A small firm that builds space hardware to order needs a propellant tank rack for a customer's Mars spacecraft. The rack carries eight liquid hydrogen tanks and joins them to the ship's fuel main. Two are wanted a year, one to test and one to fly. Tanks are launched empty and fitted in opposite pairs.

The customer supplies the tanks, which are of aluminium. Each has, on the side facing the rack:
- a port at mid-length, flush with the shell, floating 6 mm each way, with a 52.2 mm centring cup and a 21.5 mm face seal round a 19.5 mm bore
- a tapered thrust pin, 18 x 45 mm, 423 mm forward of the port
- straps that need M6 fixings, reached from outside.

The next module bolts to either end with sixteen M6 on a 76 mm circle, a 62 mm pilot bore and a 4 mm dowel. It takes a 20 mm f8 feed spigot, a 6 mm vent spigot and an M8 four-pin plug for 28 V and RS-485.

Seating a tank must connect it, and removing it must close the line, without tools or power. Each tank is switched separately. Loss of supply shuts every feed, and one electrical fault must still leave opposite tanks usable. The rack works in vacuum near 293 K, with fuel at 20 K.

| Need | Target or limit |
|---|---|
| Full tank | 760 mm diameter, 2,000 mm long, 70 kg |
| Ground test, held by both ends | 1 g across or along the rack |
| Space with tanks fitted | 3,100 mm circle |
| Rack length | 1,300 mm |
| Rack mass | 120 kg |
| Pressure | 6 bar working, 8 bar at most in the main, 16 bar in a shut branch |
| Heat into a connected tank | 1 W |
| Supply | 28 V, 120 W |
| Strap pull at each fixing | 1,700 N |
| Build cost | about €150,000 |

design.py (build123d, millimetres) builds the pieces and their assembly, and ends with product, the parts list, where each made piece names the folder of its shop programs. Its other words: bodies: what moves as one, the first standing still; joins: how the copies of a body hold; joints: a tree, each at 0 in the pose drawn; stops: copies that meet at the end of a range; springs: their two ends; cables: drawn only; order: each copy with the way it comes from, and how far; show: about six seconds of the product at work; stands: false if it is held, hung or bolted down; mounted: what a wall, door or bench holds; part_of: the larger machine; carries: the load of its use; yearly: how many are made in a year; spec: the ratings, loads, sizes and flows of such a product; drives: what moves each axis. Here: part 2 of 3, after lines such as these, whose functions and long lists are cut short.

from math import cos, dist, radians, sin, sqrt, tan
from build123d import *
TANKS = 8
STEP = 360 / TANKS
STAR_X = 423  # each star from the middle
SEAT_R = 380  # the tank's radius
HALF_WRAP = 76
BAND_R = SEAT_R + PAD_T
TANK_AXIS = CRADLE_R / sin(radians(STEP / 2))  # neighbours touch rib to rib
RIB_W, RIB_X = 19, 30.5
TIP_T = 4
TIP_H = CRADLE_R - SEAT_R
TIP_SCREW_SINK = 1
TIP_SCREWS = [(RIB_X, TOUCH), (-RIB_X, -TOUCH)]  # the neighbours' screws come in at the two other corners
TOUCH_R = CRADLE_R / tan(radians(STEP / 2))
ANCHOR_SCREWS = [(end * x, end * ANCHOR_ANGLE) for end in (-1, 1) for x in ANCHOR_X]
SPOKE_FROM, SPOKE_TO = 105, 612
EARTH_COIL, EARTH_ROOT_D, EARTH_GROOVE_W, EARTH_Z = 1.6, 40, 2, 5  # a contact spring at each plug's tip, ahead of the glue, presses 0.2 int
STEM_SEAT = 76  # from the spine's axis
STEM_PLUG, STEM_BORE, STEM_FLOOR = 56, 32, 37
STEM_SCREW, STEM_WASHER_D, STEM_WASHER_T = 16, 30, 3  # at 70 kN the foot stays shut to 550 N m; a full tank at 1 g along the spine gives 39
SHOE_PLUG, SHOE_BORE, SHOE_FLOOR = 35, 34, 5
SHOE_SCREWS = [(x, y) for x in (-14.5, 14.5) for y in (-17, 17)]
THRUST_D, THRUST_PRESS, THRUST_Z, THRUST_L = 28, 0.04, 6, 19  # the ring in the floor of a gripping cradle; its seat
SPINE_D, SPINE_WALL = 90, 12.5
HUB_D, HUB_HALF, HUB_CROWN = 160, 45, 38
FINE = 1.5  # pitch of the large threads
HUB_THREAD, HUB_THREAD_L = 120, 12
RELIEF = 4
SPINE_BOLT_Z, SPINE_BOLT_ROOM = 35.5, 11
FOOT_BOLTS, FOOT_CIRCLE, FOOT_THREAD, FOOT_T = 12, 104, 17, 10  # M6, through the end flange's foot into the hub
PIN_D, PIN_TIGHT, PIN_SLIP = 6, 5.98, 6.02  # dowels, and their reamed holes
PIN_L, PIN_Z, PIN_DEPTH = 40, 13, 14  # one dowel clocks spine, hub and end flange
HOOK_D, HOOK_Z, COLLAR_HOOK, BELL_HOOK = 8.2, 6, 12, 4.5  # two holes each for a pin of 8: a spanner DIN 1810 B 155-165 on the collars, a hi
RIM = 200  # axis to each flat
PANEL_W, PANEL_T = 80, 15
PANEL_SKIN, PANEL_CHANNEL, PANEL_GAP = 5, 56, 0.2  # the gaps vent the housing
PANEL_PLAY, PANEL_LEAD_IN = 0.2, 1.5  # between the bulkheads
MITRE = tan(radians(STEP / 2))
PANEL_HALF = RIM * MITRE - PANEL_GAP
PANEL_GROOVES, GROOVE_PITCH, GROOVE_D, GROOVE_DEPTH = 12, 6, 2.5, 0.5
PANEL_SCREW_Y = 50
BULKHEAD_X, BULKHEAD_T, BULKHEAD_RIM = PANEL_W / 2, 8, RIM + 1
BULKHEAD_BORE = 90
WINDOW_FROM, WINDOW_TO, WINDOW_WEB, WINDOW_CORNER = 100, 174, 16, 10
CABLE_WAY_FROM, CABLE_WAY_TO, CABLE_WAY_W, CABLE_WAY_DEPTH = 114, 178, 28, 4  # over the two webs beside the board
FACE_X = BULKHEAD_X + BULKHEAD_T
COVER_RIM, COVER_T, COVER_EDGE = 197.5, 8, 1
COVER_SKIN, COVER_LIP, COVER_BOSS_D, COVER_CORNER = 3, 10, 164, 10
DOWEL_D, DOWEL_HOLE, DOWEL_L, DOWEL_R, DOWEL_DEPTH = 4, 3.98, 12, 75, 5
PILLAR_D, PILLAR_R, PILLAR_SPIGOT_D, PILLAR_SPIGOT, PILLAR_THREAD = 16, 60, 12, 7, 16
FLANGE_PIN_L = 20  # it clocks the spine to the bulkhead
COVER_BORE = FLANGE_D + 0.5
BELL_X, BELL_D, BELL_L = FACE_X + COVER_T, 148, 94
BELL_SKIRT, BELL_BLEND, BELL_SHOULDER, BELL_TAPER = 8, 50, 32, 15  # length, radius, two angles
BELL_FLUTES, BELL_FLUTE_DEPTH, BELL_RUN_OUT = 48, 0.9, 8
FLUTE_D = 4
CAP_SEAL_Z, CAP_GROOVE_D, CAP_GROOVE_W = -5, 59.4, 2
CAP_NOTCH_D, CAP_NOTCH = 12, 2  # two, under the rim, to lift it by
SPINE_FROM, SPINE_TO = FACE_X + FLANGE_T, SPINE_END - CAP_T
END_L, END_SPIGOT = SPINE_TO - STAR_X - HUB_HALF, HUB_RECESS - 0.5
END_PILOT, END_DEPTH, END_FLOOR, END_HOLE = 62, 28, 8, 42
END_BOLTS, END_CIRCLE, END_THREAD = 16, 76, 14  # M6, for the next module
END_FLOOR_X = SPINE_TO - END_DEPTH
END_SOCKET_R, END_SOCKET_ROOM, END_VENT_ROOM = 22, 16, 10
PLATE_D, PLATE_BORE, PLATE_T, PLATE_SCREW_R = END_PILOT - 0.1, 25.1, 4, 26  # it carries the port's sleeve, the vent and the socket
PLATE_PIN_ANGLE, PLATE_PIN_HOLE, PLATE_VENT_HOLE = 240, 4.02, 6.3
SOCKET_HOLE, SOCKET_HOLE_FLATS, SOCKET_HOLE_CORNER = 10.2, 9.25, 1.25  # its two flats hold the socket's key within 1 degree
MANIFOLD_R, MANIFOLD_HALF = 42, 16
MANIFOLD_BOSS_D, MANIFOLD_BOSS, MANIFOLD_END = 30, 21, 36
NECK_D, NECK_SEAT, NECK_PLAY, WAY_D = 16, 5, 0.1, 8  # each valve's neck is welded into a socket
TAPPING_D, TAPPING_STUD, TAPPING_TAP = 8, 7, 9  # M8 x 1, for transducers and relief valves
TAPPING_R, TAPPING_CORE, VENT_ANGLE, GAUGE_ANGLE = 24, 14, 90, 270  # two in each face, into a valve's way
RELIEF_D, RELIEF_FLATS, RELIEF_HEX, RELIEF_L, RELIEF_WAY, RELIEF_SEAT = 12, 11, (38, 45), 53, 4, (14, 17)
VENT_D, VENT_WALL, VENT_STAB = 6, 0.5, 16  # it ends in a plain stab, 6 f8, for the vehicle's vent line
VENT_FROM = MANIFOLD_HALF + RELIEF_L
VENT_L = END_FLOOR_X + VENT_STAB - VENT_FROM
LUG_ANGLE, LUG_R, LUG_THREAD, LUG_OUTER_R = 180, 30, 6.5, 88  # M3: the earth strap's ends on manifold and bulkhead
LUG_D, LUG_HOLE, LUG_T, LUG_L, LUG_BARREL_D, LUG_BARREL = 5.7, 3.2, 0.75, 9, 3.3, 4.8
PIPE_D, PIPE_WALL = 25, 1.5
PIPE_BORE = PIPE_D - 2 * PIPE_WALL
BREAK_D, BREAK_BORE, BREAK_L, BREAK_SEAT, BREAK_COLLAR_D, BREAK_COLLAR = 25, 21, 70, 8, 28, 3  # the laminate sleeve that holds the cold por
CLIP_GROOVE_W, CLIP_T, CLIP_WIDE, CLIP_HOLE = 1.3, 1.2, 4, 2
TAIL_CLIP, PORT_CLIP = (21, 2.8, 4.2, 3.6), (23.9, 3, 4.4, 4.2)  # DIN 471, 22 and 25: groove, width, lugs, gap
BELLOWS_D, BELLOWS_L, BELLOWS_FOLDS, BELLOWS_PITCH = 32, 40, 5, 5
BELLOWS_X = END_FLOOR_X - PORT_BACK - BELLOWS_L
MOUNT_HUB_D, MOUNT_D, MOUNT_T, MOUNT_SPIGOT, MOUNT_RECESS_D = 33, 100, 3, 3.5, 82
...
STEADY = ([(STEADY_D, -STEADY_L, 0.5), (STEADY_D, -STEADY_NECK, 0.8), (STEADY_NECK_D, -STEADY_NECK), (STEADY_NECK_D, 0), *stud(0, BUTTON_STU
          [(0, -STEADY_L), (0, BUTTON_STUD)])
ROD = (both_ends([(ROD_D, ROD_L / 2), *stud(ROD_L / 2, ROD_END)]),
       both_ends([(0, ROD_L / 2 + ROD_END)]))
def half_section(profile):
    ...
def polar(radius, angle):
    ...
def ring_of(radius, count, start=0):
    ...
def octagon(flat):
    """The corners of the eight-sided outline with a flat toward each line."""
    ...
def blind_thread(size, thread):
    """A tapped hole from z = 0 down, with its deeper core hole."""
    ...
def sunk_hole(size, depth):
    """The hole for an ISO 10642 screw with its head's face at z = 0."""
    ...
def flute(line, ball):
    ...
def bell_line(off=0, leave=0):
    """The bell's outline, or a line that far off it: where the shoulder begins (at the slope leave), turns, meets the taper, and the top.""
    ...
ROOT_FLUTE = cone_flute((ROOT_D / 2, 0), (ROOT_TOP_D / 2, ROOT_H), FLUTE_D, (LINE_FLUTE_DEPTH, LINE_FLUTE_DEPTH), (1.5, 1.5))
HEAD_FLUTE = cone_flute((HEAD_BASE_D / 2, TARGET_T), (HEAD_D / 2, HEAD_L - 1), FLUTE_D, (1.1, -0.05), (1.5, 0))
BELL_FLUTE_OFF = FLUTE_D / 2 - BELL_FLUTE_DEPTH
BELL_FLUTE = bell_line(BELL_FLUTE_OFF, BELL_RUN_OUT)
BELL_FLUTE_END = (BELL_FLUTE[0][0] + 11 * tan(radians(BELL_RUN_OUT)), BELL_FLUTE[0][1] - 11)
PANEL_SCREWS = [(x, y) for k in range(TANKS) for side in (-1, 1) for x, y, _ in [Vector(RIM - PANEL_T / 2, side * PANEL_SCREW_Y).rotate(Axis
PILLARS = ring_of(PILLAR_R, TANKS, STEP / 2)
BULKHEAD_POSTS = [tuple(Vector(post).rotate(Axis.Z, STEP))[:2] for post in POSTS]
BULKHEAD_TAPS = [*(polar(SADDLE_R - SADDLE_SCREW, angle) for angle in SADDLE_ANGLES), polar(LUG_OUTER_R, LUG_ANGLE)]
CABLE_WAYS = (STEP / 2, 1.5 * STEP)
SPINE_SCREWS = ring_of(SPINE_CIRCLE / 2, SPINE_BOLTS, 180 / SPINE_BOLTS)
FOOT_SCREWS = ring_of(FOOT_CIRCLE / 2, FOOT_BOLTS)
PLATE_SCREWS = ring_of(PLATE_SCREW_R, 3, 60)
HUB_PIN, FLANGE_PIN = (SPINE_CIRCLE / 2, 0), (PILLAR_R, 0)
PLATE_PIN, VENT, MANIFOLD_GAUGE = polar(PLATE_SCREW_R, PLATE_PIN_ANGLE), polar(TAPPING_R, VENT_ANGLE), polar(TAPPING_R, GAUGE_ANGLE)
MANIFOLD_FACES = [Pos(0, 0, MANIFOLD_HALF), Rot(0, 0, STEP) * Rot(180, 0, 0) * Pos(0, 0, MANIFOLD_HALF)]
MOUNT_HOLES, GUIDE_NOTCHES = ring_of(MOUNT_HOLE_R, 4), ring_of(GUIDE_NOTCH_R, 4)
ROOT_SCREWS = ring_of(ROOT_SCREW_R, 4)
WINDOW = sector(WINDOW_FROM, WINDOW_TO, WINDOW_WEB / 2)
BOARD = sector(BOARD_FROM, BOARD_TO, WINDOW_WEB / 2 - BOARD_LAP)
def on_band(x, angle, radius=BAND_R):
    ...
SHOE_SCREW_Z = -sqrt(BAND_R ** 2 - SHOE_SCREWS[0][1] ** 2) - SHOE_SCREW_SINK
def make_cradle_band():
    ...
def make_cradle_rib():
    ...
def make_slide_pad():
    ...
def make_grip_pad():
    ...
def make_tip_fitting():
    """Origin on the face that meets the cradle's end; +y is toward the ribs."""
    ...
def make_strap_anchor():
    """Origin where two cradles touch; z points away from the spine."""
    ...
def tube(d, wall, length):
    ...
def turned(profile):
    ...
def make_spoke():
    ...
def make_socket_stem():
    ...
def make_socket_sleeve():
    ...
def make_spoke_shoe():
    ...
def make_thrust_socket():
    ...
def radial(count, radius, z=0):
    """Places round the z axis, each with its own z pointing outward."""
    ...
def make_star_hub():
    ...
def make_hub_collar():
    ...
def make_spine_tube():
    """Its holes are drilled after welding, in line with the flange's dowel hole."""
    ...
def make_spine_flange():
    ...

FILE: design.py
def make_bell():
    with BuildLine(Plane.XZ) as path:
        Line(BELL_FLUTE_END, BELL_FLUTE[0])
        RadiusArc(*BELL_FLUTE[0:2], -BELL_BLEND - BELL_FLUTE_OFF)
        RadiusArc(*BELL_FLUTE[1:3], BELL_BLEND - BELL_FLUTE_OFF)
        Line(*BELL_FLUTE[2:4])
    arcs = path.wire()
    smooth = Spline([arcs @ (k / 16) for k in range(17)], tangents=(arcs % 0, arcs % 1))
    ball = Plane(arcs @ 0, x_dir=Vector(0, 1, 0).cross(arcs % 0), z_dir=arcs % 0) * Circle(FLUTE_D / 2)
    bell_flute = sweep(ball, smooth)
    start, turn, taper, top = bell_line()
    with BuildPart() as bell:
        with BuildSketch(Plane.XZ):
            with BuildLine():
                RadiusArc(start, turn, -BELL_BLEND)
                RadiusArc(turn, taper, BELL_BLEND)
                Polyline(taper, top, *[(d / 2, z) for d, z in reversed(BELL_INSIDE)], (BELL_D / 2, 0), start)
            make_face()
        revolve(axis=Axis.Z)
        with PolarLocations(0, BELL_FLUTES, 180 / BELL_FLUTES):
            add(bell_flute, mode=Mode.SUBTRACT)
        with Locations(*radial(2, BELL_D / 2, HOOK_Z)):
            Cylinder(HOOK_D / 2, BELL_HOOK, align=DOWN, mode=Mode.SUBTRACT)
    return bell.part


def make_end_flange():
    with BuildPart() as end:
        revolve(half_section(END_FLANGE), Axis.Z)
        with PolarLocations(END_CIRCLE / 2, END_BOLTS):
            add(blind_thread(6, END_THREAD), mode=Mode.SUBTRACT)
        with Locations(polar(END_CIRCLE / 2, 180 / END_BOLTS)):  # clocks the next module
            Hole(DOWEL_D / 2, END_THREAD)
        with Locations((0, 0, -END_DEPTH)):
            with Locations((END_SOCKET_R, 0)):
                Cylinder(END_SOCKET_ROOM / 2, END_FLOOR, align=DOWN, mode=Mode.SUBTRACT)
            with Locations(VENT):
                Cylinder(END_VENT_ROOM / 2, END_FLOOR, align=DOWN, mode=Mode.SUBTRACT)
            with Locations(*PLATE_SCREWS):
                Cylinder(4 / 2, END_FLOOR, align=DOWN, mode=Mode.SUBTRACT)  # M4
            with Locations(PLATE_PIN):
                Cylinder(DOWEL_HOLE / 2, END_FLOOR, align=DOWN, mode=Mode.SUBTRACT)
        with Locations(*[(x, y, -END_L) for x, y in FOOT_SCREWS]):
            Cylinder(CLEAR[6] / 2, FOOT_T, align=UP, mode=Mode.SUBTRACT)
        with Locations((*HUB_PIN, -END_L - END_SPIGOT)):
            Cylinder(PIN_SLIP / 2, PIN_DEPTH, align=UP, mode=Mode.SUBTRACT)
    return end.part


def make_port_plate():
    with BuildPart() as plate:
        revolve(half_section(PLATE), Axis.Z)
        with BuildSketch(Plane.XY.shift_origin((END_SOCKET_R, 0, 0))) as keyed:
            Circle(SOCKET_HOLE / 2)
            Rectangle(SOCKET_HOLE_FLATS, 2 * SOCKET_HOLE, mode=Mode.INTERSECT)
            fillet([corner for corner in keyed.vertices() if abs(corner.Y) > 1], SOCKET_HOLE_CORNER)
        extrude(amount=PLATE_T, mode=Mode.SUBTRACT)
        with Locations(*PLATE_SCREWS):
            Hole(CLEAR[4] / 2)
        with Locations(PLATE_PIN):
            Hole(PLATE_PIN_HOLE / 2)
        with Locations(VENT):
            Hole(PLATE_VENT_HOLE / 2)
    return plate.part


def make_port_sleeve():
    return turned(BREAK)


def make_end_cap():
    with BuildPart() as cap:
        revolve(half_section(END_CAP), Axis.Z)
        with PolarLocations(SPINE_D / 2, 2):
            Cylinder(CAP_NOTCH_D / 2, CAP_NOTCH, align=UP, mode=Mode.SUBTRACT)
    return cap.part


def make_bulkhead():
    with BuildPart() as bulkhead:
        with BuildSketch(mode=Mode.PRIVATE) as window:
            Polygon(*WINDOW, align=None)
            fillet(window.vertices(), WINDOW_CORNER)
        with BuildSketch():
            Polygon(*octagon(BULKHEAD_RIM), align=None)
            Circle(BULKHEAD_BORE / 2, mode=Mode.SUBTRACT)
            with PolarLocations(0, TANKS):
                add(window.sketch, mode=Mode.SUBTRACT)
            with Locations(*PILLARS):
                Circle(PILLAR_SPIGOT_D / 2, mode=Mode.SUBTRACT)
            with Locations(*BULKHEAD_TAPS):
                Circle(3 / 2, mode=Mode.SUBTRACT)  # M3
            with Locations(*BULKHEAD_POSTS):
                Circle(CLEAR[3] / 2, mode=Mode.SUBTRACT)
            with Locations((DOWEL_R, 0)):
                Circle(DOWEL_HOLE / 2, mode=Mode.SUBTRACT)
            with Locations(FLANGE_PIN):
                Circle(PIN_TIGHT / 2, mode=Mode.SUBTRACT)
        extrude(amount=BULKHEAD_T)
        with Locations(*[Rot(0, 0, angle) * Pos((CABLE_WAY_FROM + CABLE_WAY_TO) / 2, 0, BULKHEAD_T) for angle in CABLE_WAYS]):
            Box(CABLE_WAY_TO - CABLE_WAY_FROM, CABLE_WAY_W, CABLE_WAY_DEPTH, align=DOWN, mode=Mode.SUBTRACT)
        with Locations(*[(x, y, BULKHEAD_T) for x, y in PANEL_SCREWS]):
            add(sunk_hole(4, BULKHEAD_T + 1), mode=Mode.SUBTRACT)
    return bulkhead.part


def make_cover():
    with BuildPart() as cover:
        with BuildSketch():
            Polygon(*octagon(COVER_RIM), align=None)
        extrude(amount=COVER_T)
        chamfer(cover.edges().group_by(Axis.Z)[-1], COVER_EDGE)
        Cylinder(COVER_BORE / 2, COVER_T, align=UP, mode=Mode.SUBTRACT)
        with BuildSketch() as pocket:
            Polygon(*octagon(COVER_RIM - COVER_LIP), align=None)
            fillet(pocket.vertices(), COVER_CORNER)
            Circle(COVER_BOSS_D / 2, mode=Mode.SUBTRACT)
        extrude(amount=COVER_T - COVER_SKIN, mode=Mode.SUBTRACT)
        with Locations((DOWEL_R, 0)):
            Cylinder(DOWEL_D / 2 + 0.1, DOWEL_DEPTH, align=UP, mode=Mode.SUBTRACT)
    return cover.part


def make_pillar():
    with BuildPart() as pillar:
        revolve(half_section(PILLAR), Axis.Z)
        with Locations(*[Rot(turn, 0, 0) * Pos(0, 0, BULKHEAD_X + PILLAR_SPIGOT) for turn in (0, 180)]):
            add(blind_thread(6, PILLAR_THREAD), mode=Mode.SUBTRACT)
    return pillar.part


def make_manifold():
    with BuildPart() as manifold:
        revolve(half_section(MANIFOLD), Axis.Z)
        with BuildSketch():
            Polygon(*octagon(MANIFOLD_R), align=None)
        extrude(amount=MANIFOLD_END, both=True, mode=Mode.INTERSECT)
        with Locations(*radial(TANKS, MANIFOLD_R)):
            Cylinder((NECK_D + NECK_PLAY) / 2, NECK_SEAT, align=DOWN, mode=Mode.SUBTRACT)
            Cylinder(WAY_D / 2, MANIFOLD_R - PIPE_BORE / 2 + 1, align=DOWN, mode=Mode.SUBTRACT)
        with Locations(*MANIFOLD_FACES):
            with Locations(VENT, MANIFOLD_GAUGE):
                Cylinder(TAPPING_D / 2, TAPPING_TAP, align=DOWN, mode=Mode.SUBTRACT)  # M8 x 1
                Cylinder((TAPPING_D - 1) / 2, TAPPING_CORE, align=DOWN, mode=Mode.SUBTRACT)
            with Locations(polar(LUG_R, LUG_ANGLE)):
                add(blind_thread(3, LUG_THREAD), mode=Mode.SUBTRACT)
    return manifold.part


def make_manifold_mount():
    with BuildPart() as mount:
        revolve(half_section(MOUNT), Axis.Z)
        with Locations(*MOUNT_HOLES):
            Hole(MOUNT_HOLE / 2)
    return mount.part


def make_feed_pipe():
    return tube(PIPE_D, PIPE_WALL, BELLOWS_X - MANIFOLD_END)


def make_vent_pipe():
    return tube(VENT_D, VENT_WALL, VENT_L)


def make_pipe_guide():
    with BuildPart() as guide:
        with BuildSketch():
            Circle(GUIDE_D / 2)
            Circle(GUIDE_BORE / 2, mode=Mode.SUBTRACT)
            with Locations(*GUIDE_NOTCHES):  # harness and vent pipe are laid into two, the others vent the spine
                Circle(GUIDE_NOTCH / 2, mode=Mode.SUBTRACT)
        extrude(amount=GUIDE_T)
    return guide.part


def make_feed_port():
    return turned(PORT)


def make_driver_board():
    with BuildPart() as board:
        with BuildSketch() as outline:
            Polygon(*BOARD, align=None)
            fillet(outline.vertices(), BOARD_CORNER)
            with Locations(*POSTS):
                Circle(POST_HOLE / 2, mode=Mode.SUBTRACT)
        extrude(amount=BOARD_T)
    return board.part


# ---------------------------------------------------------------- line pieces: z points away from the spine, x along it
def make_rim_panel():
    inner_half = PANEL_HALF - PANEL_T * MITRE
    with BuildPart() as panel:
        with BuildSketch(Plane.YZ):
            Polygon((-inner_half, -PANEL_T), (inner_half, -PANEL_T), (PANEL_HALF, 0), (-PANEL_HALF, 0), align=None)
        extrude(amount=(PANEL_W - PANEL_PLAY) / 2, both=True)
        chamfer(panel.edges().filter_by(Axis.Y).group_by(Axis.Z)[0], PANEL_LEAD_IN)
        with Locations((0, 0, -PANEL_SKIN)):
            Box(PANEL_CHANNEL, 2 * PANEL_HALF, PANEL_T, align=DOWN, mode=Mode.SUBTRACT)
        with BuildSketch(Plane.XZ):
            with Locations((0, GROOVE_D / 2 - GROOVE_DEPTH)), GridLocations(GROOVE_PITCH, 0, PANEL_GROOVES, 1):
                Circle(GROOVE_D / 2)
        extrude(amount=PANEL_HALF + 1, both=True, mode=Mode.SUBTRACT)
        Hole(ROOT_BOSS_D / 2)
        with Locations(*ROOT_SCREWS, *LEAD_WAYS):
            Hole(CLEAR[4] / 2)
        with Locations(*[(0, side * PANEL_SCREW_Y, -PANEL_T / 2) for side in (-1, 1)]):
            Cylinder(4 / 2, PANEL_W, rotation=(0, 90, 0), mode=Mode.SUBTRACT)  # M4
    return panel.part


def make_line_root():
    with BuildPart() as root:
        revolve(half_section(ROOT), Axis.Z)
        with PolarLocations(0, LINE_FLUTES, ROOT_FLUTE_START):
            add(flute(ROOT_FLUTE, FLUTE_D), mode=Mode.SUBTRACT)
        with Locations(*[(x, y, ROOT_H) for x, y in LEAD_WAYS + DRAIN_WAYS]):
            CounterBoreHole(WAY_HOLE / 2, (CONDUIT_D + SLIP) / 2, CONDUIT_FOOT, ROOT_H)
        with Locations(*[Pos(x, y) * Rot(180, 0, 0) for x, y in ROOT_SCREWS]):
            add(blind_thread(4, ROOT_THREAD), mode=Mode.SUBTRACT)
        with BuildSketch():  # the drains' mouths
            with Locations(*[Rot(0, 0, angle) * Pos(ROOT_D / 2, 0) for angle in DRAIN_ANGLES]):
                SlotCenterToCenter(ROOT_D - 2 * CONDUIT_R, DRAIN_W)
        extrude(amount=DRAIN_H, mode=Mode.SUBTRACT)
    return root.part


def make_root_sleeve():
    with BuildPart() as sleeve:
        revolve(half_section(SLEEVE), Axis.Z)
        with Locations(*LEAD_WAYS, *DRAIN_WAYS):
            Hole((CONDUIT_D + SLIP) / 2)
    return sleeve.part


def make_line_jacket():
    return turned(JACKET)

def make_line_pipe():
    return tube(LINE_D, LINE_WALL, LINE_TO - LINE_FROM)


def make_coupling_body():
    with BuildPart() as body:
        revolve(half_section(BODY), Axis.Z)
        with Locations((0, 0, SPIDER_Z - SPIDER_T)), PolarLocations(SPIDER_R, SPIDER_HOLES):
            Cylinder(SPIDER_HOLE_D / 2, SPIDER_T, align=UP, mode=Mode.SUBTRACT)
        with Locations(*LEAD_WAYS, *DRAIN_WAYS):
            Cylinder((CONDUIT_D + SLIP) / 2, CONDUIT_SEAT, align=UP, mode=Mode.SUBTRACT)
            with Locations((0, 0, CONDUIT_SEAT)):  # the drill's point
                Cone((CONDUIT_D + SLIP) / 2, 0, 0.3 * CONDUIT_D, align=UP, mode=Mode.SUBTRACT)
        with Locations(*[(x, y, RECESS_Z) for x, y in LEAD_WAYS]):  # each sensor stands on a shoulder
            CounterBoreHole(LEAD_HOLE / 2, WAY_HOLE / 2, PROBE_L + PROBE_SINK, RECESS_Z)
        with Locations(*DRAIN_WAYS):
            Cylinder(WAY_HOLE / 2, GALLERY_Z + GALLERY_W + 1, align=UP, mode=Mode.SUBTRACT)
        with Locations(*[(*polar(GALLERY_OFF, angle), GALLERY_Z) for angle in DRAIN_ANGLES]):
            Cylinder(GALLERY_D / 2, GALLERY_W, align=UP, mode=Mode.SUBTRACT)
    return body.part


GLAND_POCKET = Rot(0, 0, 90) * radial(1, GLAND_THREAD / 2, GLAND_PELLET)[0]
STEADY_POCKET = radial(1, ROD_THREAD / 2, STEADY_PELLET)[0]
ROD_POCKETS = [radial(1, ROD_THREAD / 2, end * (ROD_L / 2 + ROD_PELLET))[0] for end in (-1, 1)]


def make_gland_ring():
    with BuildPart() as ring:
        revolve(half_section(GLAND), Axis.Z)
        with Locations((0, 0, GLAND_L)):  # slot for a face key
            Box(2 * GLAND_THREAD, GLAND_SLOT_W, GLAND_SLOT, align=DOWN, mode=Mode.SUBTRACT)
        with Locations(GLAND_POCKET):
            Cylinder(PELLET_D / 2, PELLET_POCKET, align=DOWN, mode=Mode.SUBTRACT)
    return ring.part


def make_lantern_ring():
    with BuildPart() as ring:
        revolve(half_section(LANTERN), Axis.Z)
        with Locations(*radial(4, LANTERN_BORE / 2 - 1, LANTERN_Z)):
            Cylinder(LANTERN_HOLE / 2, LANTERN_L, align=UP, mode=Mode.SUBTRACT)
    return ring.part


def make_coupling_head():
    with BuildPart() as head:
        revolve(half_section(HEAD), Axis.Z)
        with PolarLocations(0, LINE_FLUTES, 180 / LINE_FLUTES):
            add(flute(HEAD_FLUTE, FLUTE_D), mode=Mode.SUBTRACT)
    return head.part


def make_target_washer():
    return tube(TARGET_D, (TARGET_D - TARGET_BORE) / 2, TARGET_T)


def make_head_guard():
    return tube(GUARD_D, GUARD_WALL, GUARD_L)


def make_coupling_button():
    with BuildPart() as button:
        revolve(half_section(BUTTON), Axis.Z)
        with Locations(*[(side * (BUTTON_FLATS + BUTTON_D) / 2, 0, -BUTTON_T) for side in (-1, 1)]):  # flats for a spanner
            Box(BUTTON_D, BUTTON_D, SPANNER_W, align=DOWN, mode=Mode.SUBTRACT)
    return button.part


def make_button_seal():
    return turned(DISC)


def make_button_guide():
    """Origin on the face that carries the seal."""
    with BuildPart() as guide:
        revolve(half_section(STEADY), Axis.Z)
        for flats, top, bottom in ((STEADY_NECK_FLATS, STEADY_RIM, STEADY_NECK), (STEADY_FLATS, STEADY_NECK, STEADY_L)):
            with Locations(*[(side * (flats + STEADY_D) / 2, 0, -top) for side in (-1, 1)]):
                Box(STEADY_D, STEADY_D, bottom - top, align=DOWN, mode=Mode.SUBTRACT)
        with Locations(Pos(0, 0, -STEADY_L) * Rot(180, 0, 0)):
            add(blind_thread(ROD_THREAD, ROD_TAP), mode=Mode.SUBTRACT)
        with Locations(STEADY_POCKET):
            Cylinder(PELLET_D / 2, PELLET_POCKET, align=DOWN, mode=Mode.SUBTRACT)
    return guide.part


def make_button_rod():
    with BuildPart() as rod:
        revolve(half_section(ROD), Axis.Z)
        with Locations(*ROD_POCKETS):
            Cylinder(PELLET_D / 2, PELLET_POCKET, align=DOWN, mode=Mode.SUBTRACT)
    return rod.part


def make_coupling_spring():
    return tube(SPRING_D, SPRING_WIRE, SPRING_FITTED)


# ---------------------------------------------------------------- bought parts
def make_conduit():
    first = (CONDUIT_L + SLEEVE_L - (BEADS - 1) * BEAD_PITCH) / 2
    neck = CONDUIT_D / 2
    with BuildPart() as conduit:
        with BuildSketch(Plane.XZ):
            with BuildLine():
                at = (neck, 0)
                for k in range(BEADS):
                    z = first + k * BEAD_PITCH
                    Line(at, (neck, z - BEAD_L / 2))
                    at = (neck, z + BEAD_L / 2)
                    ThreePointArc((neck, z - BEAD_L / 2), (BEAD_D / 2, z), at)
                Polyline(at, (neck, CONDUIT_L), (CONDUIT_BORE / 2, CONDUIT_L), (CONDUIT_BORE / 2, 0), (neck, 0))
            make_face()
        revolve(axis=Axis.Z)
    return conduit.part


def make_bellows(d, wall, fold_d, length, count, pitch):
    folds = [(length - (count - 1) * pitch) / 2 + k * pitch for k in range(count)]
    outside = [(d, 0), *(corner for z in folds for corner in groove(d, fold_d, z, pitch - 2)), (d, length)]
    inside = [(d - 2 * wall, 0), *(corner for z in folds for corner in groove(d - 2 * wall, fold_d - 1, z, pitch - 3)), (d - 2 * wall, length)]
    return turned((outside, inside))


VALVE_TAPPING = Pos(0, GAUGE_SEAT, GAUGE_Z) * Rot(-90, 0, 0)


def make_valve_case():
    """Origin on the manifold's flat."""
    low, high = VALVE_ROOM
    stop, line_bore = VALVE_SEAT - POPPET_L - VALVE_LIFT, LINE_D - 2 * LINE_WALL
    outside = [(NECK_D, -NECK_SEAT, 0.5), (NECK_D, VALVE_COIL[0]), (VALVE_COIL_D, VALVE_COIL[0], 2), (VALVE_COIL_D, VALVE_COIL[1], 1),
               (VALVE_BOSS_D, VALVE_COIL[1]), (VALVE_BOSS_D, VALVE_BOSS, 1), (LINE_D, VALVE_BOSS), (LINE_D, VALVE_L)]
    inside = [(WAY_D, -NECK_SEAT), (WAY_D, stop), (POPPET_D + FIT, stop), (POPPET_D + FIT, low), (VALVE_ROOM_D, low), (VALVE_ROOM_D, high), (WAY_D, high),
              (WAY_D, VALVE_BOSS - 2), (line_bore, VALVE_BOSS + 4), (line_bore, VALVE_L)]
    with BuildPart() as case:
        revolve(half_section((outside, inside)), Axis.Z)
        with Locations((0, 0, VALVE_SEAT)):  # the seat, on a bridge
            Cylinder(POPPET_D / 2 + 1, 3, align=UP)
            Box(VALVE_ROOM_D + 2, 3, 3, align=UP)
        with Locations(Pos(VALVE_LEAD) * Rot(-90, 0, 0)):  # cable gland
            Cylinder(VALVE_GLAND_D / 2, 8, align=UP)
        with Locations(VALVE_TAPPING):
            Cylinder(GAUGE_SPOT_D / 2, GAUGE_SEAT, align=UP, mode=Mode.SUBTRACT)
            Cylinder(TAPPING_D / 2, TAPPING_TAP, align=DOWN, mode=Mode.SUBTRACT)  # M8 x 1
            Cylinder(2, GAUGE_SEAT, align=DOWN, mode=Mode.SUBTRACT)
    return case.part


def make_relief_valve():
    """Origin on the manifold's face."""
    outside = [(TAPPING_D, -TAPPING_STUD, 0.5), (TAPPING_D, 0), (RELIEF_D, 0), (RELIEF_D, RELIEF_HEX[0]), (VENT_D, RELIEF_HEX[0]), (VENT_D, RELIEF_L)]
    inside = [(RELIEF_WAY, -TAPPING_STUD), (RELIEF_WAY, RELIEF_L - 4), (VENT_D - 2 * VENT_WALL, RELIEF_L - 2), (VENT_D - 2 * VENT_WALL, RELIEF_L)]
    with BuildPart() as relief:
        revolve(half_section((outside, inside)), Axis.Z)
        with Locations((0, 0, RELIEF_SEAT[0])):
            Cylinder(VENT_D / 2, RELIEF_SEAT[1] - RELIEF_SEAT[0], align=UP)
        with BuildSketch(Plane.XY.offset(RELIEF_HEX[0])):
            RegularPolygon(RELIEF_FLATS / 2, 6, major_radius=False)
            Circle(RELIEF_WAY / 2, mode=Mode.SUBTRACT)
        extrude(amount=RELIEF_HEX[1] - RELIEF_HEX[0])
    return relief.part


def wrap(steps, end):
    """A blanket's profile over steps of (diameter, from z), to z = end."""
    spans = [(d, z, to) for (d, z), to in zip(steps, [z for _, z in steps[1:]] + [end])]
    inside = [corner for d, z, to in spans for corner in ((d + BLANKET_PLAY, z), (d + BLANKET_PLAY, to))]
    outside = [(steps[0][0] + 2 * BLANKET_T, steps[0][1])]
    for (last, _), (d, z) in zip(steps, steps[1:]):
        z += BLANKET_T if d < last else -BLANKET_T
        outside += [(last + 2 * BLANKET_T, z), (d + 2 * BLANKET_T, z)]
    return [*outside, (steps[-1][0] + 2 * BLANKET_T, end)], inside


def make_valve_blanket():
    steps = [(NECK_D, BLANKET_T), (VALVE_COIL_D, VALVE_COIL[0]), (VALVE_BOSS_D, VALVE_COIL[1]), (LINE_D, VALVE_BOSS)]
    with BuildPart() as blanket:
        revolve(half_section(wrap(steps, BLANKET_JOINT - MANIFOLD_R)), Axis.Z)
        with Locations(Pos(VALVE_LEAD) * Rot(-90, 0, 0)):
            Cylinder(VALVE_GLAND_D / 2 + 0.5, 10, align=UP, mode=Mode.SUBTRACT)
        with Locations(VALVE_TAPPING):
            Cylinder(GAUGE_SPOT_D / 2, GAUGE_SEAT, align=UP, mode=Mode.SUBTRACT)
    return blanket.part


def make_manifold_blanket():
    with BuildPart() as blanket:
        for more, mode in ((BLANKET_T, Mode.ADD), (0, Mode.SUBTRACT)):
            with BuildSketch():
                Polygon(*octagon(MANIFOLD_R + more), align=None)
            extrude(amount=MANIFOLD_HALF + more, both=True, mode=mode)
        Hole(MOUNT_HUB_D / 2)
        with Locations(*radial(TANKS, MANIFOLD_R)):
            Cylinder(NECK_D / 2, BLANKET_T, align=UP, mode=Mode.SUBTRACT)
        for angle, reach in ((VENT_ANGLE, TAPPING_R + BLANKET_SLOT / 2), (GAUGE_ANGLE, TAPPING_R + BLANKET_SLOT / 2), (LUG_ANGLE, 2 * MANIFOLD_R)):
            with Locations(*[face * Rot(0, 0, angle) * Pos(reach / 2, 0) for face in MANIFOLD_FACES]):
                Box(reach, BLANKET_SLOT, BLANKET_T, align=UP, mode=Mode.SUBTRACT)
    return blanket.part


def make_pipe_blanket():
    """Origin on the spine's middle, as the next."""
    return turned(wrap([(PIPE_D, FACE_X)], GUIDE_X))


def make_port_blanket():
    return turned(wrap([(PIPE_D, GUIDE_X + GUIDE_T), (BELLOWS_D, BELLOWS_X), (BREAK_D, END_FLOOR_X - BREAK_L)], END_FLOOR_X - BLANKET_SHORT))


def make_line_blanket():
    """Origin on the spine's axis."""
    end = LINE_TO + LINE_BELLOWS_L
    return turned(([(LINE_BLANKET_D, BLANKET_JOINT), (LINE_BLANKET_D, LINE_TO - BLANKET_T), (LINE_BLANKET_TOP_D, LINE_TO - BLANKET_T), (LINE_BLANKET_TOP_D, end)],
                   [(d + BLANKET_PLAY, z) for d, z in ((LINE_D, BLANKET_JOINT), (LINE_D, LINE_TO), (LINE_BELLOWS_D, LINE_TO), (LINE_BELLOWS_D, end))]))


def make_jacket_blanket():
    """Origin on the spine's axis; it lies over root sleeve, conduits, coupling body and guard."""
    return turned(wrap([(SLEEVE_D, JACKET_FROM + BLANKET_SHORT), (GUARD_D, GUARD_FROM)], GUARD_FROM + GUARD_L))


def make_pellet():
    """Origin on the thread's major diameter."""
    with BuildPart() as pellet:
        with Locations((0, 0, -PELLET_POCKET)):
            Cylinder((PELLET_D + PELLET_PRESS) / 2, PELLET_L, align=UP)
    return pellet.part


def make_earth_lug():
    """The wire leaves along +x."""
    with BuildPart() as lug:
        with BuildSketch():
            Circle(LUG_D / 2)
            Rectangle(LUG_L - LUG_BARREL + 0.6, 0.85 * LUG_BARREL_D, align=(Align.MIN, Align.CENTER))
            Circle(LUG_HOLE / 2, mode=Mode.SUBTRACT)
        extrude(amount=LUG_T)
        with BuildSketch(Plane.YZ.offset(LUG_L - LUG_BARREL)):
            with Locations((0, LUG_BARREL_D / 2)):
                Circle(LUG_BARREL_D / 2)
                Circle(LUG_BARREL_D / 2 - LUG_T, mode=Mode.SUBTRACT)
        extrude(amount=LUG_BARREL)
    return lug.part


def make_valve_poppet():
    """Origin on the edge that shuts the seat."""
    return turned(([(POPPET_D, -POPPET_L), (POPPET_D, 0)], [(WAY_D, -POPPET_L), (WAY_D, 0, 0.7)]))


def make_cup_seal():
    """Origin on the heel; the lips point to -z."""
    heel, outer, inner = -2 * CUP_FLANGE, CUP_D + CUP_FLARE, TAIL_D - CUP_FLARE
    outside = [(outer, -CUP_L), (CUP_D, heel), (CUP_D, -CUP_FLANGE), (CUP_FLANGE_D, -CUP_FLANGE), (CUP_FLANGE_D, 0)]
    inside = [(outer - 2 * CUP_LIP, -CUP_L), (CUP_D - 2 * CUP_LIP, heel), (SEAL_D + 2 * CUP_LIP, heel), (inner + 2 * CUP_LIP, -CUP_L), (inner, -CUP_L), (SEAL_D, heel), (SEAL_D, 0)]
    return turned((outside, inside))


def make_washer(bore, d, thickness):
    return tube(d, (d - bore) / 2, thickness)


def make_circlip(groove_d, width, lug, gap):
    inner, across = groove_d / 2, (gap + CLIP_WIDE) / 2
    with BuildPart() as clip:
        with BuildSketch() as flat:
            with Locations((0, 0.2 * width)):
                Circle(inner + 0.8 * width)
            with Locations((-across, -0.6 * inner), (across, -0.6 * inner)):
                Rectangle(CLIP_WIDE, inner + lug, align=(Align.CENTER, Align.MAX))
            Circle(inner + lug, mode=Mode.INTERSECT)
            Circle(inner, mode=Mode.SUBTRACT)
            Rectangle(gap, inner + 2 * lug, align=(Align.CENTER, Align.MAX), mode=Mode.SUBTRACT)
            fillet(flat.vertices(), 0.15 * width)
            down = sqrt((inner + lug - CLIP_HOLE) ** 2 - across ** 2)
            with Locations((-across, -down), (across, -down)):
                Circle(CLIP_HOLE / 2, mode=Mode.SUBTRACT)
        extrude(amount=CLIP_T)
    return clip.part


def make_standoff():
    with BuildPart() as post:
        Cylinder(0.59 * POST_FLATS, POST_L, align=UP)
        chamfer(post.edges().filter_by(GeomType.CIRCLE), 0.08 * POST_FLATS)
        with BuildSketch():
            RegularPolygon(POST_FLATS / 2, 6, major_radius=False, rotation=30)
        extrude(amount=POST_L, mode=Mode.INTERSECT)
        Cylinder(3 / 2, POST_L, align=UP, mode=Mode.SUBTRACT)  # M3
    return post.part


def make_pressure_transducer():
    with BuildPart() as gauge:
        Cylinder(TAPPING_D / 2, TAPPING_STUD, align=DOWN)
        with BuildSketch():
            RegularPolygon(6, 6, major_radius=False)
        extrude(amount=7)
        Cylinder(5.5, GAUGE_L, align=UP)
    return gauge.part


def make_lead_grommet():
    """Origin on the face of the collar that seats on the panel."""
    outside = [(GROMMET_COLLAR_D, -GROMMET_COLLAR), (GROMMET_COLLAR_D, 0), (GROMMET_D, 0), (GROMMET_D, PANEL_SKIN - 0.2, 0.3)]
    return turned((outside, [(LEAD_D, -GROMMET_COLLAR, 0.3), (LEAD_D, PANEL_SKIN - 0.2)]))


def make_probe():
    with BuildPart() as probe:
        Cylinder(PROBE_D / 2, PROBE_L, align=DOWN)
    return probe.part


def plug_half(pins):
    return (pins / 2 - 1) * PLUG_PITCH / 2 + PLUG_END


def make_board_socket(pins):
    """Origin on the board in the middle of the two pin rows, which run along x."""
    half = plug_half(pins)
    latch = [(half, HEADER_FLOOR), (half + LATCH_T, HEADER_FLOOR), (half + LATCH_T, PLUG_MATED + 1.4), (half, PLUG_MATED + 1.4), (half - LATCH_BARB, PLUG_MATED + 0.3), (half - LATCH_BARB, PLUG_MATED), (half, PLUG_MATED)]
    with BuildPart() as socket:
        Box(2 * (half - PLUG_END + HEADER_END), HEADER_W, HEADER_H, align=UP)
        with Locations((0, 0, HEADER_FLOOR)):
            Box(2 * (half + 2 * LATCH_T), PLUG_W, HEADER_H, align=UP, mode=Mode.SUBTRACT)
            with Locations((0, PLUG_W / 2)):  # keyway
                Box(1.2, 1.2, HEADER_H, align=UP, mode=Mode.SUBTRACT)
        with BuildSketch(Plane.XZ):
            Polygon(*latch, align=None)
            mirror(about=Plane.YZ)
        extrude(amount=LATCH_W / 2, both=True)
    return socket.part


def make_cable_plug(pins):
    with BuildPart() as plug:
        with Locations((0, 0, HEADER_FLOOR)):
            Box(2 * plug_half(pins), PLUG_W, PLUG_MATED - HEADER_FLOOR, align=UP)
            with Locations((0, PLUG_W / 2)):  # key
                Box(1, 1, PLUG_MATED - HEADER_FLOOR, align=UP)
    return plug.part


def make_cable_saddle():
    """Origin on the bulkhead, under the middle of the bundle."""
    with BuildPart() as saddle:
        Box(SADDLE_ROOM + 2 * SADDLE_WALL, SADDLE_W, SADDLE_H, align=UP)
        with Locations((0, 0, SADDLE_FOOT)):
            Box(SADDLE_ROOM, SADDLE_W, SADDLE_H - SADDLE_FOOT - SADDLE_WALL, align=UP, mode=Mode.SUBTRACT)
            Box(1, SADDLE_W, SADDLE_H, align=UP, mode=Mode.SUBTRACT)  # the cables are pressed in here
        with Locations((-SADDLE_SCREW, 0)):
            Box(2 * SADDLE_SCREW - SADDLE_ROOM - 2, SADDLE_W, SADDLE_FOOT, align=UP)
            Hole(CLEAR[3] / 2)
    return saddle.part


def make_connector_shell():
    """Origin on the face of the flange that seats on the panel."""
    outside = [(SHELL_D, -SHELL_BACK), (SHELL_D, -SHELL_FLANGE_T), (SHELL_FLANGE_D, -SHELL_FLANGE_T), (SHELL_FLANGE_D, 0), (SHELL_D, 0), (SHELL_D, SHELL_FRONT, 0.4)]
    with BuildPart() as shell:
        revolve(half_section((outside, [(SHELL_BORE, -SHELL_BACK), (SHELL_BORE, SHELL_FRONT)])), Axis.Z)
        with Locations(*[(side * (SHELL_FLATS + SHELL_D) / 2, 0) for side in (-1, 1)]):
            Box(SHELL_D, SHELL_D, SHELL_FRONT, align=UP, mode=Mode.SUBTRACT)
    return shell.part


def make_connector_insert():
    with BuildPart() as insert:
        with Locations((0, 0, -SHELL_BACK)):
            Cylinder(SHELL_BORE / 2 - 0.03, SHELL_BACK + SHELL_FRONT - PLUG_ROOM, align=UP)
            Cylinder(INSERT_D / 2, SHELL_BACK + SHELL_FRONT - 0.5, align=UP)
        with Locations((0, INSERT_D / 2, SHELL_FRONT)):  # coding A
            Box(KEYWAY_W, 0.7, PLUG_ROOM, align=DOWN, mode=Mode.SUBTRACT)
        with PolarLocations(CONTACT_R, CONTACTS, 45):
            Hole(CONTACT_PIN_D / 2 + 0.23)
    return insert.part


def make_connector_contacts():
    back, front = -SHELL_BACK - SOLDER_CUP, SHELL_FRONT - 0.8
    with BuildPart() as contacts:
        with Locations(*ring_of(CONTACT_R, CONTACTS, 45)):
            with Locations((0, 0, back)):
                Cylinder(CONTACT_PIN_D / 2 + 0.2, front - back, align=UP)
                Cylinder(CONTACT_PIN_D / 2 + 0.02, SOLDER_CUP - 0.8, align=UP, mode=Mode.SUBTRACT)
            with Locations((0, 0, front)):
                Cylinder(CONTACT_PIN_D / 2 + 0.02, PLUG_ROOM, align=DOWN, mode=Mode.SUBTRACT)
    return contacts.part


def make_connector_nut():
    with BuildPart() as nut:
        with BuildSketch(Plane.XY.offset(NUT_Z)):
            RegularPolygon(NUT_FLATS / 2, 6, major_radius=False)
            Circle(SHELL_D / 2 + 0.04, mode=Mode.SUBTRACT)
        extrude(amount=NUT_T)
    return nut.part


def make_cap_screw(size, length):
    head, key = {3: (5.5, 2.5), 4: (7, 3), 6: (10, 5), 16: (24, 14)}[size]
    with BuildPart() as screw:
        revolve(half_section(([(size, -length, size / 10), (size, 0), (head, 0), (head, size, size / 10)], [(0, -length), (0, size)])), Axis.Z)
        with BuildSketch(Plane.XY.offset(size)):
            RegularPolygon(key / 2, 6, major_radius=False)
        extrude(amount=-0.55 * size, mode=Mode.SUBTRACT)
    return screw.part


def make_sunk_screw(size, length):
    with BuildPart() as screw:
        revolve(half_section(([(size, -length, size / 10), (size, (1 - SUNK) * size / 2), (SUNK * size, 0)], [(0, -length), (0, 0)])), Axis.Z)
        with BuildSketch():
            RegularPolygon({4: 2.5, 5: 3}[size] / 2, 6, major_radius=False)
        extrude(amount=-0.4 * size, mode=Mode.SUBTRACT)
    return screw.part


def make_dowel(d, length):
    return turned(([(d, 0, d / 10), (d, length, d / 10)], [(0, 0), (0, length)]))


def make_o_ring(bore, cord):
    with BuildPart() as ring:
        Torus((bore + cord) / 2, cord / 2)
    return ring.part


# ---------------------------------------------------------------- places
def along(x, way=1):
    """On the spine at x, with z along it and x toward the half's first line."""
    return Plane((x, 0, 0), x_dir=(0, 0, 1), z_dir=(way, 0, 0)).location


def out(radius):
    return Pos(0, 0, radius)


def tip_place(end):
    return on_band(0, end * HALF_WRAP, SEAT_R + TIP_H / 2) * Rot(end * 90, 0, 0) * Rot(0, 0, 90 + end * 90)


AXIS_Z = (out(TANK_AXIS) * tip_place(1) * Pos(0, -TIP_H / 2, -TIP_T)).position.Z  # the lowest tips stand at z = 0
MIDDLE = Pos(0, 0, AXIS_Z)
HALVES = [MIDDLE, MIDDLE * Rot(STEP, 0, 0) * Rot(0, 0, 180)]  # fore and aft are alike; each serves every other line
ARMS = [half * Pos(STAR_X, 0, 0) * Rot(k * STEP, 0, 0) for half in HALVES for k in range(TANKS)]
CRADLES = [arm * out(TANK_AXIS) for arm in ARMS]
LINES = [half * Rot(2 * k * STEP, 0, 0) for half in HALVES for k in range(TANKS // 2)]
BAYS = [half * Rot(STEP, 0, 0) for half in HALVES]  # toward the window that carries the board
BOARDS = [bay * along(BOARD_X - BOARD_T) for bay in BAYS]
VALVE_SOCKETS, SENSOR_SOCKETS = ([board * Pos(r, y, BOARD_T) for board in BOARDS for y in BRANCH_Y] for r in (VALVE_SOCKET_R, SENSOR_SOCKET_R))
SUPPLY_SOCKETS, GAUGE_SOCKETS = ([board * Pos(r, 0, BOARD_T) * Rot(0, 0, 90) for board in BOARDS] for r in (SUPPLY_SOCKET_R, GAUGE_SOCKET_R))
SADDLES = [half * Rot(angle, 0, 0) * along(BULKHEAD_X, -1) * Pos(SADDLE_R, 0) for half in HALVES for angle in SADDLE_ANGLES]
CONNECTORS = [half * along(END_FLOOR_X) * Pos(END_SOCKET_R, 0) for half in HALVES]
LUGS = [half * along(x) * Rot(0, 0, LUG_ANGLE) * Pos(r, 0) for half in HALVES for x, r in ((MANIFOLD_HALF, LUG_R), (FACE_X, LUG_OUTER_R))]
PROBE_Z = JACKET_TO + RECESS_Z - PROBE_SINK
GLAND_Z, ROD_Z = JACKET_TO + BODY_SEALS[1], JACKET_TO + SPIDER_Z + ROD_L / 2
PELLETS = [out(GLAND_Z) * GLAND_POCKET, *(out(ROD_Z) * pocket for pocket in ROD_POCKETS), out(HEAD_FROM + DISC_Z) * STEADY_POCKET]
EARTH_SPRINGS = (SPOKE_FROM + STEM_PLUG - EARTH_Z, SPOKE_TO - SHOE_PLUG + EARTH_Z)
ANCHORS = [arm * Rot(STEP / 2, 0, 0) * out(TOUCH_R) for arm in ARMS]
TIPS = [cradle * tip_place(end) for cradle in CRADLES for end in (-1, 1)]
TIP_SCREW_PLACES, ANCHOR_SCREW_PLACES = ([cradle * on_band(x, angle, BAND_R + TIP_SCREW_SINK) for cradle in CRADLES for x, angle in screws] for screws in (TIP_SCREWS, ANCHOR_SCREWS))

if __name__ == "__main__":
    band, rib, slide_pad, grip_pad, tip = make_cradle_band(), make_cradle_rib(), make_slide_pad(), make_grip_pad(), make_tip_fitting()
    spoke, stem, socket, shoe, thrust = make_spoke(), make_socket_stem(), make_socket_sleeve(), make_spoke_shoe(), make_thrust_socket()
    hub, collar, spine, flange, bell = make_star_hub(), make_hub_collar(), make_spine_tube(), make_spine_flange(), make_bell()
    end_flange, plate, end_cap, bulkhead, cover, pillar = make_end_flange(), make_port_plate(), make_end_cap(), make_bulkhead(), make_cover(), make_pillar()
    mount, pipe, guide, port, port_sleeve, anchor = make_manifold_mount(), make_feed_pipe(), make_pipe_guide(), make_feed_port(), make_port_sleeve(), make_strap_anchor()
    bellows = make_bellows(PIPE_D, PIPE_WALL, BELLOWS_D, BELLOWS_L, BELLOWS_FOLDS, BELLOWS_PITCH)

    line_bellows = make_bellows(LINE_D, LINE_WALL, LINE_BELLOWS_D, LINE_BELLOWS_L, LINE_BELLOWS_FOLDS, LINE_BELLOWS_PITCH)
    relief, vent_pipe, lug, earth_spring = make_relief_valve(), make_vent_pipe(), make_earth_lug(), make_o_ring(EARTH_ROOT_D, EARTH_COIL)
    valve_blanket, line_blanket, pipe_blanket, port_blanket = make_valve_blanket(), make_line_blanket(), make_pipe_blanket(), make_port_blanket()
    jacket_blanket, head_guard = make_jacket_blanket(), make_head_guard()
    panel, root, sleeve, jacket, line_pipe, conduit = make_rim_panel(), make_line_root(), make_root_sleeve(), make_line_jacket(), make_line_pipe(), make_conduit()
    body, head, target, button, rod, spring = make_coupling_body(), make_coupling_head(), make_target_washer(), make_coupling_button(), make_button_rod(), make_coupling_spring()
    pellet, gland_ring, lantern, steady, button_seal = make_pellet(), make_gland_ring(), make_lantern_ring(), make_button_guide(), make_button_seal()
    valve, poppet, gauge, probe, grommet = make_valve_case(), make_valve_poppet(), make_pressure_transducer(), make_probe(), make_lead_grommet()
    board, standoff, saddle, tail_clip, port_clip = make_driver_board(), make_standoff(), make_cable_saddle(), make_circlip(*TAIL_CLIP), make_circlip(*PORT_CLIP)
    valve_socket, valve_plug = make_board_socket(VALVE_PINS), make_cable_plug(VALVE_PINS)
    sensor_socket, sensor_plug = make_board_socket(SENSOR_PINS), make_cable_plug(SENSOR_PINS)
    supply_socket, supply_plug = make_board_socket(SUPPLY_PINS), make_cable_plug(SUPPLY_PINS)
    gauge_socket, gauge_plug = make_board_socket(GAUGE_PINS), make_cable_plug(GAUGE_PINS)
    shell, insert, contacts, nut = make_connector_shell(), make_connector_insert(), make_connector_contacts(), make_connector_nut()
    m3x6, m3x8, m3x12, m4x12 = make_cap_screw(3, 6), make_cap_screw(3, 8), make_cap_screw(3, 12), make_cap_screw(4, 12)
    m6x25, m6x30, m16x70, stem_washer = make_cap_screw(6, 25), make_cap_screw(6, 30), make_cap_screw(STEM_SCREW, 70), make_washer(STEM_SCREW + 1, STEM_WASHER_D, STEM_WASHER_T)
    sunk_m4x12, sunk_m4x14, sunk_m4x16, sunk_m5x16 = make_sunk_screw(4, 12), make_sunk_screw(4, 14), make_sunk_screw(4, 16), make_sunk_screw(5, 16)
    hub_pin, flange_pin, cover_pin = make_dowel(PIN_D, PIN_L), make_dowel(PIN_D, FLANGE_PIN_L), make_dowel(DOWEL_D, DOWEL_L)
    cup_seal, cap_seal = make_cup_seal(), make_o_ring(59, 1.5)

    assembly = Compound(children=[
        MIDDLE * along(0) * make_manifold(),  # Manifold-1
        *[half * along(MANIFOLD_END) * pipe for half in HALVES],  # Feed pipe
        *[half * along(MANIFOLD_HALF) * mount for half in HALVES],  # Manifold mount
        *[half * along(GUIDE_X) * guide for half in HALVES],  # Pipe guide
        *[half * along(BELLOWS_X) * bellows for half in HALVES],  # Bellows
        *[half * along(END_FLOOR_X) * port for half in HALVES],  # Feed port
        *[half * along(END_FLOOR_X) * port_sleeve for half in HALVES],  # Port sleeve
        *[half * along(MANIFOLD_HALF) * Pos(VENT) * relief for half in HALVES],  # Relief valve
        *[half * along(VENT_FROM) * Pos(VENT) * vent_pipe for half in HALVES],  # Vent pipe
        *[half * along(MANIFOLD_HALF) * Pos(MANIFOLD_GAUGE) * gauge for half in HALVES],  # Manifold transducer
        MIDDLE * along(0) * make_manifold_blanket(),  # Manifold blanket-1
        *[half * along(0) * pipe_blanket for half in HALVES],  # Pipe blanket
        *[half * along(0) * port_blanket for half in HALVES],  # Port blanket
        *[line * out(MANIFOLD_R) * valve_blanket for line in LINES],  # Valve blanket
        *[line * line_blanket for line in LINES],  # Line blanket
        *[line * jacket_blanket for line in LINES],  # Jacket blanket
        *[line * out(GUARD_FROM) * head_guard for line in LINES],  # Head guard
        *[place * lug for place in LUGS],  # Earth lug
        *[place * out(LUG_T) * m3x6 for place in LUGS],  # Earth screw
        *[line * out(MANIFOLD_R) * valve for line in LINES],  # Valve case
        *[line * out(MANIFOLD_R + VALVE_SEAT) * poppet for line in LINES],  # Valve poppet
        *[MIDDLE * along(0) * Pos(x, y) * pillar for x, y in PILLARS],  # Pillar
        *[half * along(BULKHEAD_X) * bulkhead for half in HALVES],  # Bulkhead
        *[half * along(BULKHEAD_X) * Pos(DOWEL_R, 0) * cover_pin for half in HALVES],  # Cover dowel
        *[half * along(BULKHEAD_X) * Pos(FLANGE_PIN) * flange_pin for half in HALVES],  # Flange dowel
        *[place * saddle for place in SADDLES],  # Cable saddle
        *[place * Pos(-SADDLE_SCREW, 0, SADDLE_FOOT) * m3x8 for place in SADDLES],  # Saddle screw
        *[place * board for place in BOARDS],  # Driver board
        *[place * Pos(x, y) * Rot(180, 0, 0) * m3x6 for place in BOARDS for x, y in POSTS],  # Board screw
        *[place * Pos(x, y, BOARD_T) * standoff for place in BOARDS for x, y in POSTS],  # Board standoff
        *[bay * along(FACE_X) * Pos(x, y) * m3x12 for bay in BAYS for x, y in POSTS],  # Standoff screw
        *[place * valve_socket for place in VALVE_SOCKETS],  # Valve socket
        *[place * valve_plug for place in VALVE_SOCKETS],  # Valve plug
        *[place * sensor_socket for place in SENSOR_SOCKETS],  # Sensor socket
        *[place * sensor_plug for place in SENSOR_SOCKETS],  # Sensor plug
        *[place * supply_socket for place in SUPPLY_SOCKETS],  # Supply socket
        *[place * supply_plug for place in SUPPLY_SOCKETS],  # Supply plug
        *[place * gauge_socket for place in GAUGE_SOCKETS],  # Gauge socket
        *[place * gauge_plug for place in GAUGE_SOCKETS],  # Gauge plug
        *[line * out(RIM) * panel for line in LINES],  # Rim panel
        *[line * Pos(x, y, RIM - PANEL_SKIN) * grommet for line in LINES for x, y in LEAD_WAYS],  # Lead grommet
        *[half * along(FACE_X) * Pos(x, y) * sunk_m4x16 for half in HALVES for x, y in PANEL_SCREWS],  # Panel screw
        *[line * out(RIM) * root for line in LINES],  # Line root
        *[line * Pos(x, y, RIM - PANEL_SKIN) * Rot(180, 0, 0) * m4x12 for line in LINES for x, y in ROOT_SCREWS],  # Root screw
        *[line * out(GLAND_Z) * gland_ring for line in LINES],  # Gland ring
        *[line * place * pellet for line in LINES for place in PELLETS],  # Locking pellet
        *[line * out(MANIFOLD_R) * VALVE_TAPPING * gauge for line in LINES],  # Pressure transducer
        *[line * out(LINE_FROM) * line_pipe for line in LINES],  # Line pipe
        *[line * out(LINE_TO) * line_bellows for line in LINES],  # Line bellows
        *[line * out(JACKET_FROM) * jacket for line in LINES],  # Line jacket
        *[line * out(JACKET_FROM) * sleeve for line in LINES],  # Root sleeve
        *[line * Pos(x, y, JACKET_FROM - CONDUIT_FOOT) * conduit for line in LINES for x, y in LEAD_WAYS + DRAIN_WAYS],  # Conduit
        *[line * out(JACKET_TO) * body for line in LINES],  # Coupling body
        *[line * Pos(*LEAD_WAYS[0], PROBE_Z) * probe for line in LINES],  # Coupling switch
        *[line * Pos(*LEAD_WAYS[1], PROBE_Z) * probe for line in LINES],  # Temperature probe
        *[line * out(JACKET_TO + z) * cup_seal for line in LINES for z in BODY_SEALS],  # Tail seal
        *[line * out(JACKET_TO + BODY_SEALS[0]) * lantern for line in LINES],  # Lantern ring
        *[line * out(ROD_Z) * rod for line in LINES],  # Button rod
        *[line * out(JACKET_TO + SPIDER_Z) * spring for line in LINES],  # Coupling spring
        *[line * out(HEAD_FROM) * head for line in LINES],  # Coupling head
        *[line * out(HEAD_FROM) * target for line in LINES],  # Target washer
        *[line * out(HEAD_FROM - CLIP_GROOVE_W) * tail_clip for line in LINES],  # Target circlip
        *[line * out(HEAD_FROM + FACE_Z) * button for line in LINES],  # Coupling button
        *[line * out(HEAD_FROM + DISC_Z) * button_seal for line in LINES],  # Button seal
        *[line * out(HEAD_FROM + DISC_Z) * steady for line in LINES],  # Button guide
        *[half * along(FACE_X) * flange for half in HALVES],  # Spine flange
        *[half * along(SPINE_FROM) * spine for half in HALVES],  # Spine tube
        *[half * along(SPINE_FROM) * Pos(x, y) * m6x30 for half in HALVES for x, y in PILLARS],  # Flange screw
        *[half * along(FACE_X) * cover for half in HALVES],  # Cover
        *[half * along(BELL_X) * bell for half in HALVES],  # Bell
        *[half * along(STAR_X) * hub for half in HALVES],  # Star hub
        *[half * along(STAR_X + way * HUB_HALF, way) * collar for half in HALVES for way in (-1, 1)],  # Hub collar
        *[half * along(STAR_X + PIN_Z) * Pos(HUB_PIN) * hub_pin for half in HALVES],  # Hub dowel
        *[half * along(STAR_X + SPINE_BOLT_Z) * Pos(x, y) * m6x25 for half in HALVES for x, y in SPINE_SCREWS],  # Spine screw
        *[half * along(SPINE_TO) * end_flange for half in HALVES],  # End flange
        *[half * along(STAR_X + HUB_HALF + FOOT_T) * Pos(x, y) * m6x25 for half in HALVES for x, y in FOOT_SCREWS],  # Foot screw
        *[half * along(END_FLOOR_X) * plate for half in HALVES],  # Port plate
        *[half * along(END_FLOOR_X - END_FLOOR) * Pos(PLATE_PIN) * cover_pin for half in HALVES],  # Plate dowel
        *[half * along(END_FLOOR_X + PLATE_T) * Pos(x, y) * m4x12 for half in HALVES for x, y in PLATE_SCREWS],  # Plate screw
        *[half * along(END_FLOOR_X + PLATE_T + FIT) * port_clip for half in HALVES],  # Port circlip
        *[place * shell for place in CONNECTORS],  # Connector shell
        *[place * insert for place in CONNECTORS],  # Connector insert
        *[place * contacts for place in CONNECTORS],  # Connector contacts
        *[place * out(PLATE_T - NUT_Z) * nut for place in CONNECTORS],  # Connector nut
        *[half * along(SPINE_TO) * end_cap for half in HALVES],  # End cap
        *[half * along(SPINE_TO + CAP_SEAL_Z) * cap_seal for half in HALVES],  # Cap seal
        *[arm * out(STEM_SEAT) * stem for arm in ARMS],  # Socket stem
        *[arm * out(STEM_SEAT + STEM_FLOOR) * stem_washer for arm in ARMS],  # Stem washer
        *[arm * out(STEM_SEAT + STEM_FLOOR + STEM_WASHER_T) * m16x70 for arm in ARMS],  # Stem screw
        *[arm * out(SPOKE_FROM) * socket for arm in ARMS],  # Socket sleeve
        *[arm * out(SPOKE_FROM + SPOKE_HALF) * spoke for arm in ARMS],  # Spoke
        *[arm * out(SPOKE_TO) * shoe for arm in ARMS],  # Spoke shoe
        *[arm * out(z) * earth_spring for arm in ARMS for z in EARTH_SPRINGS],  # Earth spring
        *[arm * out(SPOKE_TO + THRUST_Z) * thrust for arm in ARMS[:TANKS]],  # Thrust socket
        *[cradle * band for cradle in CRADLES],  # Cradle band
        *[cradle * Pos(x, 0, 0) * rib for cradle in CRADLES for x in (-RIB_X, RIB_X)],  # Cradle rib
        *[cradle * Pos(x, y, SHOE_SCREW_Z) * sunk_m5x16 for cradle in CRADLES for x, y in SHOE_SCREWS],  # Shoe screw
        *[place * sunk_m4x14 for place in TIP_SCREW_PLACES],  # Tip screw
        *[place * anchor for place in ANCHORS],  # Strap anchor
        *[place * sunk_m4x12 for place in ANCHOR_SCREW_PLACES],  # Anchor screw
        *[place * tip for place in TIPS],  # Tip fitting
        *[cradle * slide_pad for cradle in CRADLES[TANKS:]],  # Slide pad
        *[cradle * grip_pad for cradle in CRADLES[:TANKS]],  # Grip pad
    ])


# ---------------------------------------------------------------- the product
def point(place, *at):
    return [round(v, 3) for v in (place * Pos(*at)).position]


def way(place, *toward):
    return [round(v, 5) for v in ((place * Pos(*toward)).position - place.position).normalized()]


def move(place, *by):
    return [round(v, 3) for v in (place * Pos(*by)).position - place.position]


def copies(name, k, each=1):
    """The copies of a piece that belong to unit k, counted from 0."""
    return [f"{name}-{k * each + n + 1}" for n in range(each)]


def one(name, k):
    return copies(name, k)[0]


def put(names, place, toward, travel):
    return {"put": names, "from": way(place, *toward), "travel": travel}


def made(name, material, finish, *threads):
    piece = {"folder": name.lower().replace(" ", "_"), "material": material, "finish": finish}
    return {name: piece | ({"threads": list(threads)} if threads else {})}


def thread(male, d, pitch, start, end):
    return {"male": male, "d": d, "pitch": pitch, "from": [0, 0, start], "to": [0, 0, end]}


X, Y, Z, BACK, INWARD = (1, 0, 0), (0, 1, 0), (0, 0, 1), (-1, 0, 0), (0, 0, -1)
ALUMINIUM, STAINLESS, BRONZE = "aluminium 6061-T6", "stainless steel 316", "phosphor bronze"
LAMINATE = "phenolic laminate"
VALVE = "cryogenic coaxial solenoid valve DN8, pressure balanced, 20 K, 28 V 14 W pull-in, 1.3 W hold, normally closed, weld ends 16, with position switch, gauge tapping and separate 8 bar relief"
CONNECTOR = "circular connector M8 A, 4 pins, panel, rear mount, with anti-rotation flats, 30 V, 3 A"
GAUGE = {"bought": "cryogenic pressure transducer 0 to 25 bar, 20 K, M8 x 1 with captive copper seal, 5 V 5 mA", "material": STAINLESS, "finish": "stainless steel", "grams": 18,
         "threads": [thread(True, TAPPING_D, 1, 0, -TAPPING_STUD)]}
BLANKET = "multilayer insulation tape, 20 layers of perforated aluminised polyester film and net"

PIECES = {
    **made("Cradle band", ALUMINIUM, "#c4c4c4 paint"),
    **made("Cradle rib", ALUMINIUM, "#e0901c paint"),
    **made("Slide pad", LAMINATE, "#747474 plastic"),
    **made("Grip pad", "silicone", "#747474 plastic"),
    **made("Tip fitting", ALUMINIUM, "#c01e2c paint"),
    **made("Strap anchor", ALUMINIUM, "#c4c4c4 paint"),
    **made("Spoke", ALUMINIUM, "white paint"),
    **made("Spoke shoe", ALUMINIUM, "brass"),
    **made("Thrust socket", STAINLESS, "stainless steel"),
    **made("Socket stem", ALUMINIUM, "copper"),  # stem, sleeve, shoe and collar are anodised and dyed to these colours
    **made("Socket sleeve", ALUMINIUM, "brass"),
    **made("Star hub", ALUMINIUM, "#707070 paint", thread(True, HUB_THREAD, FINE, -HUB_HALF - RELIEF, HUB_END)),
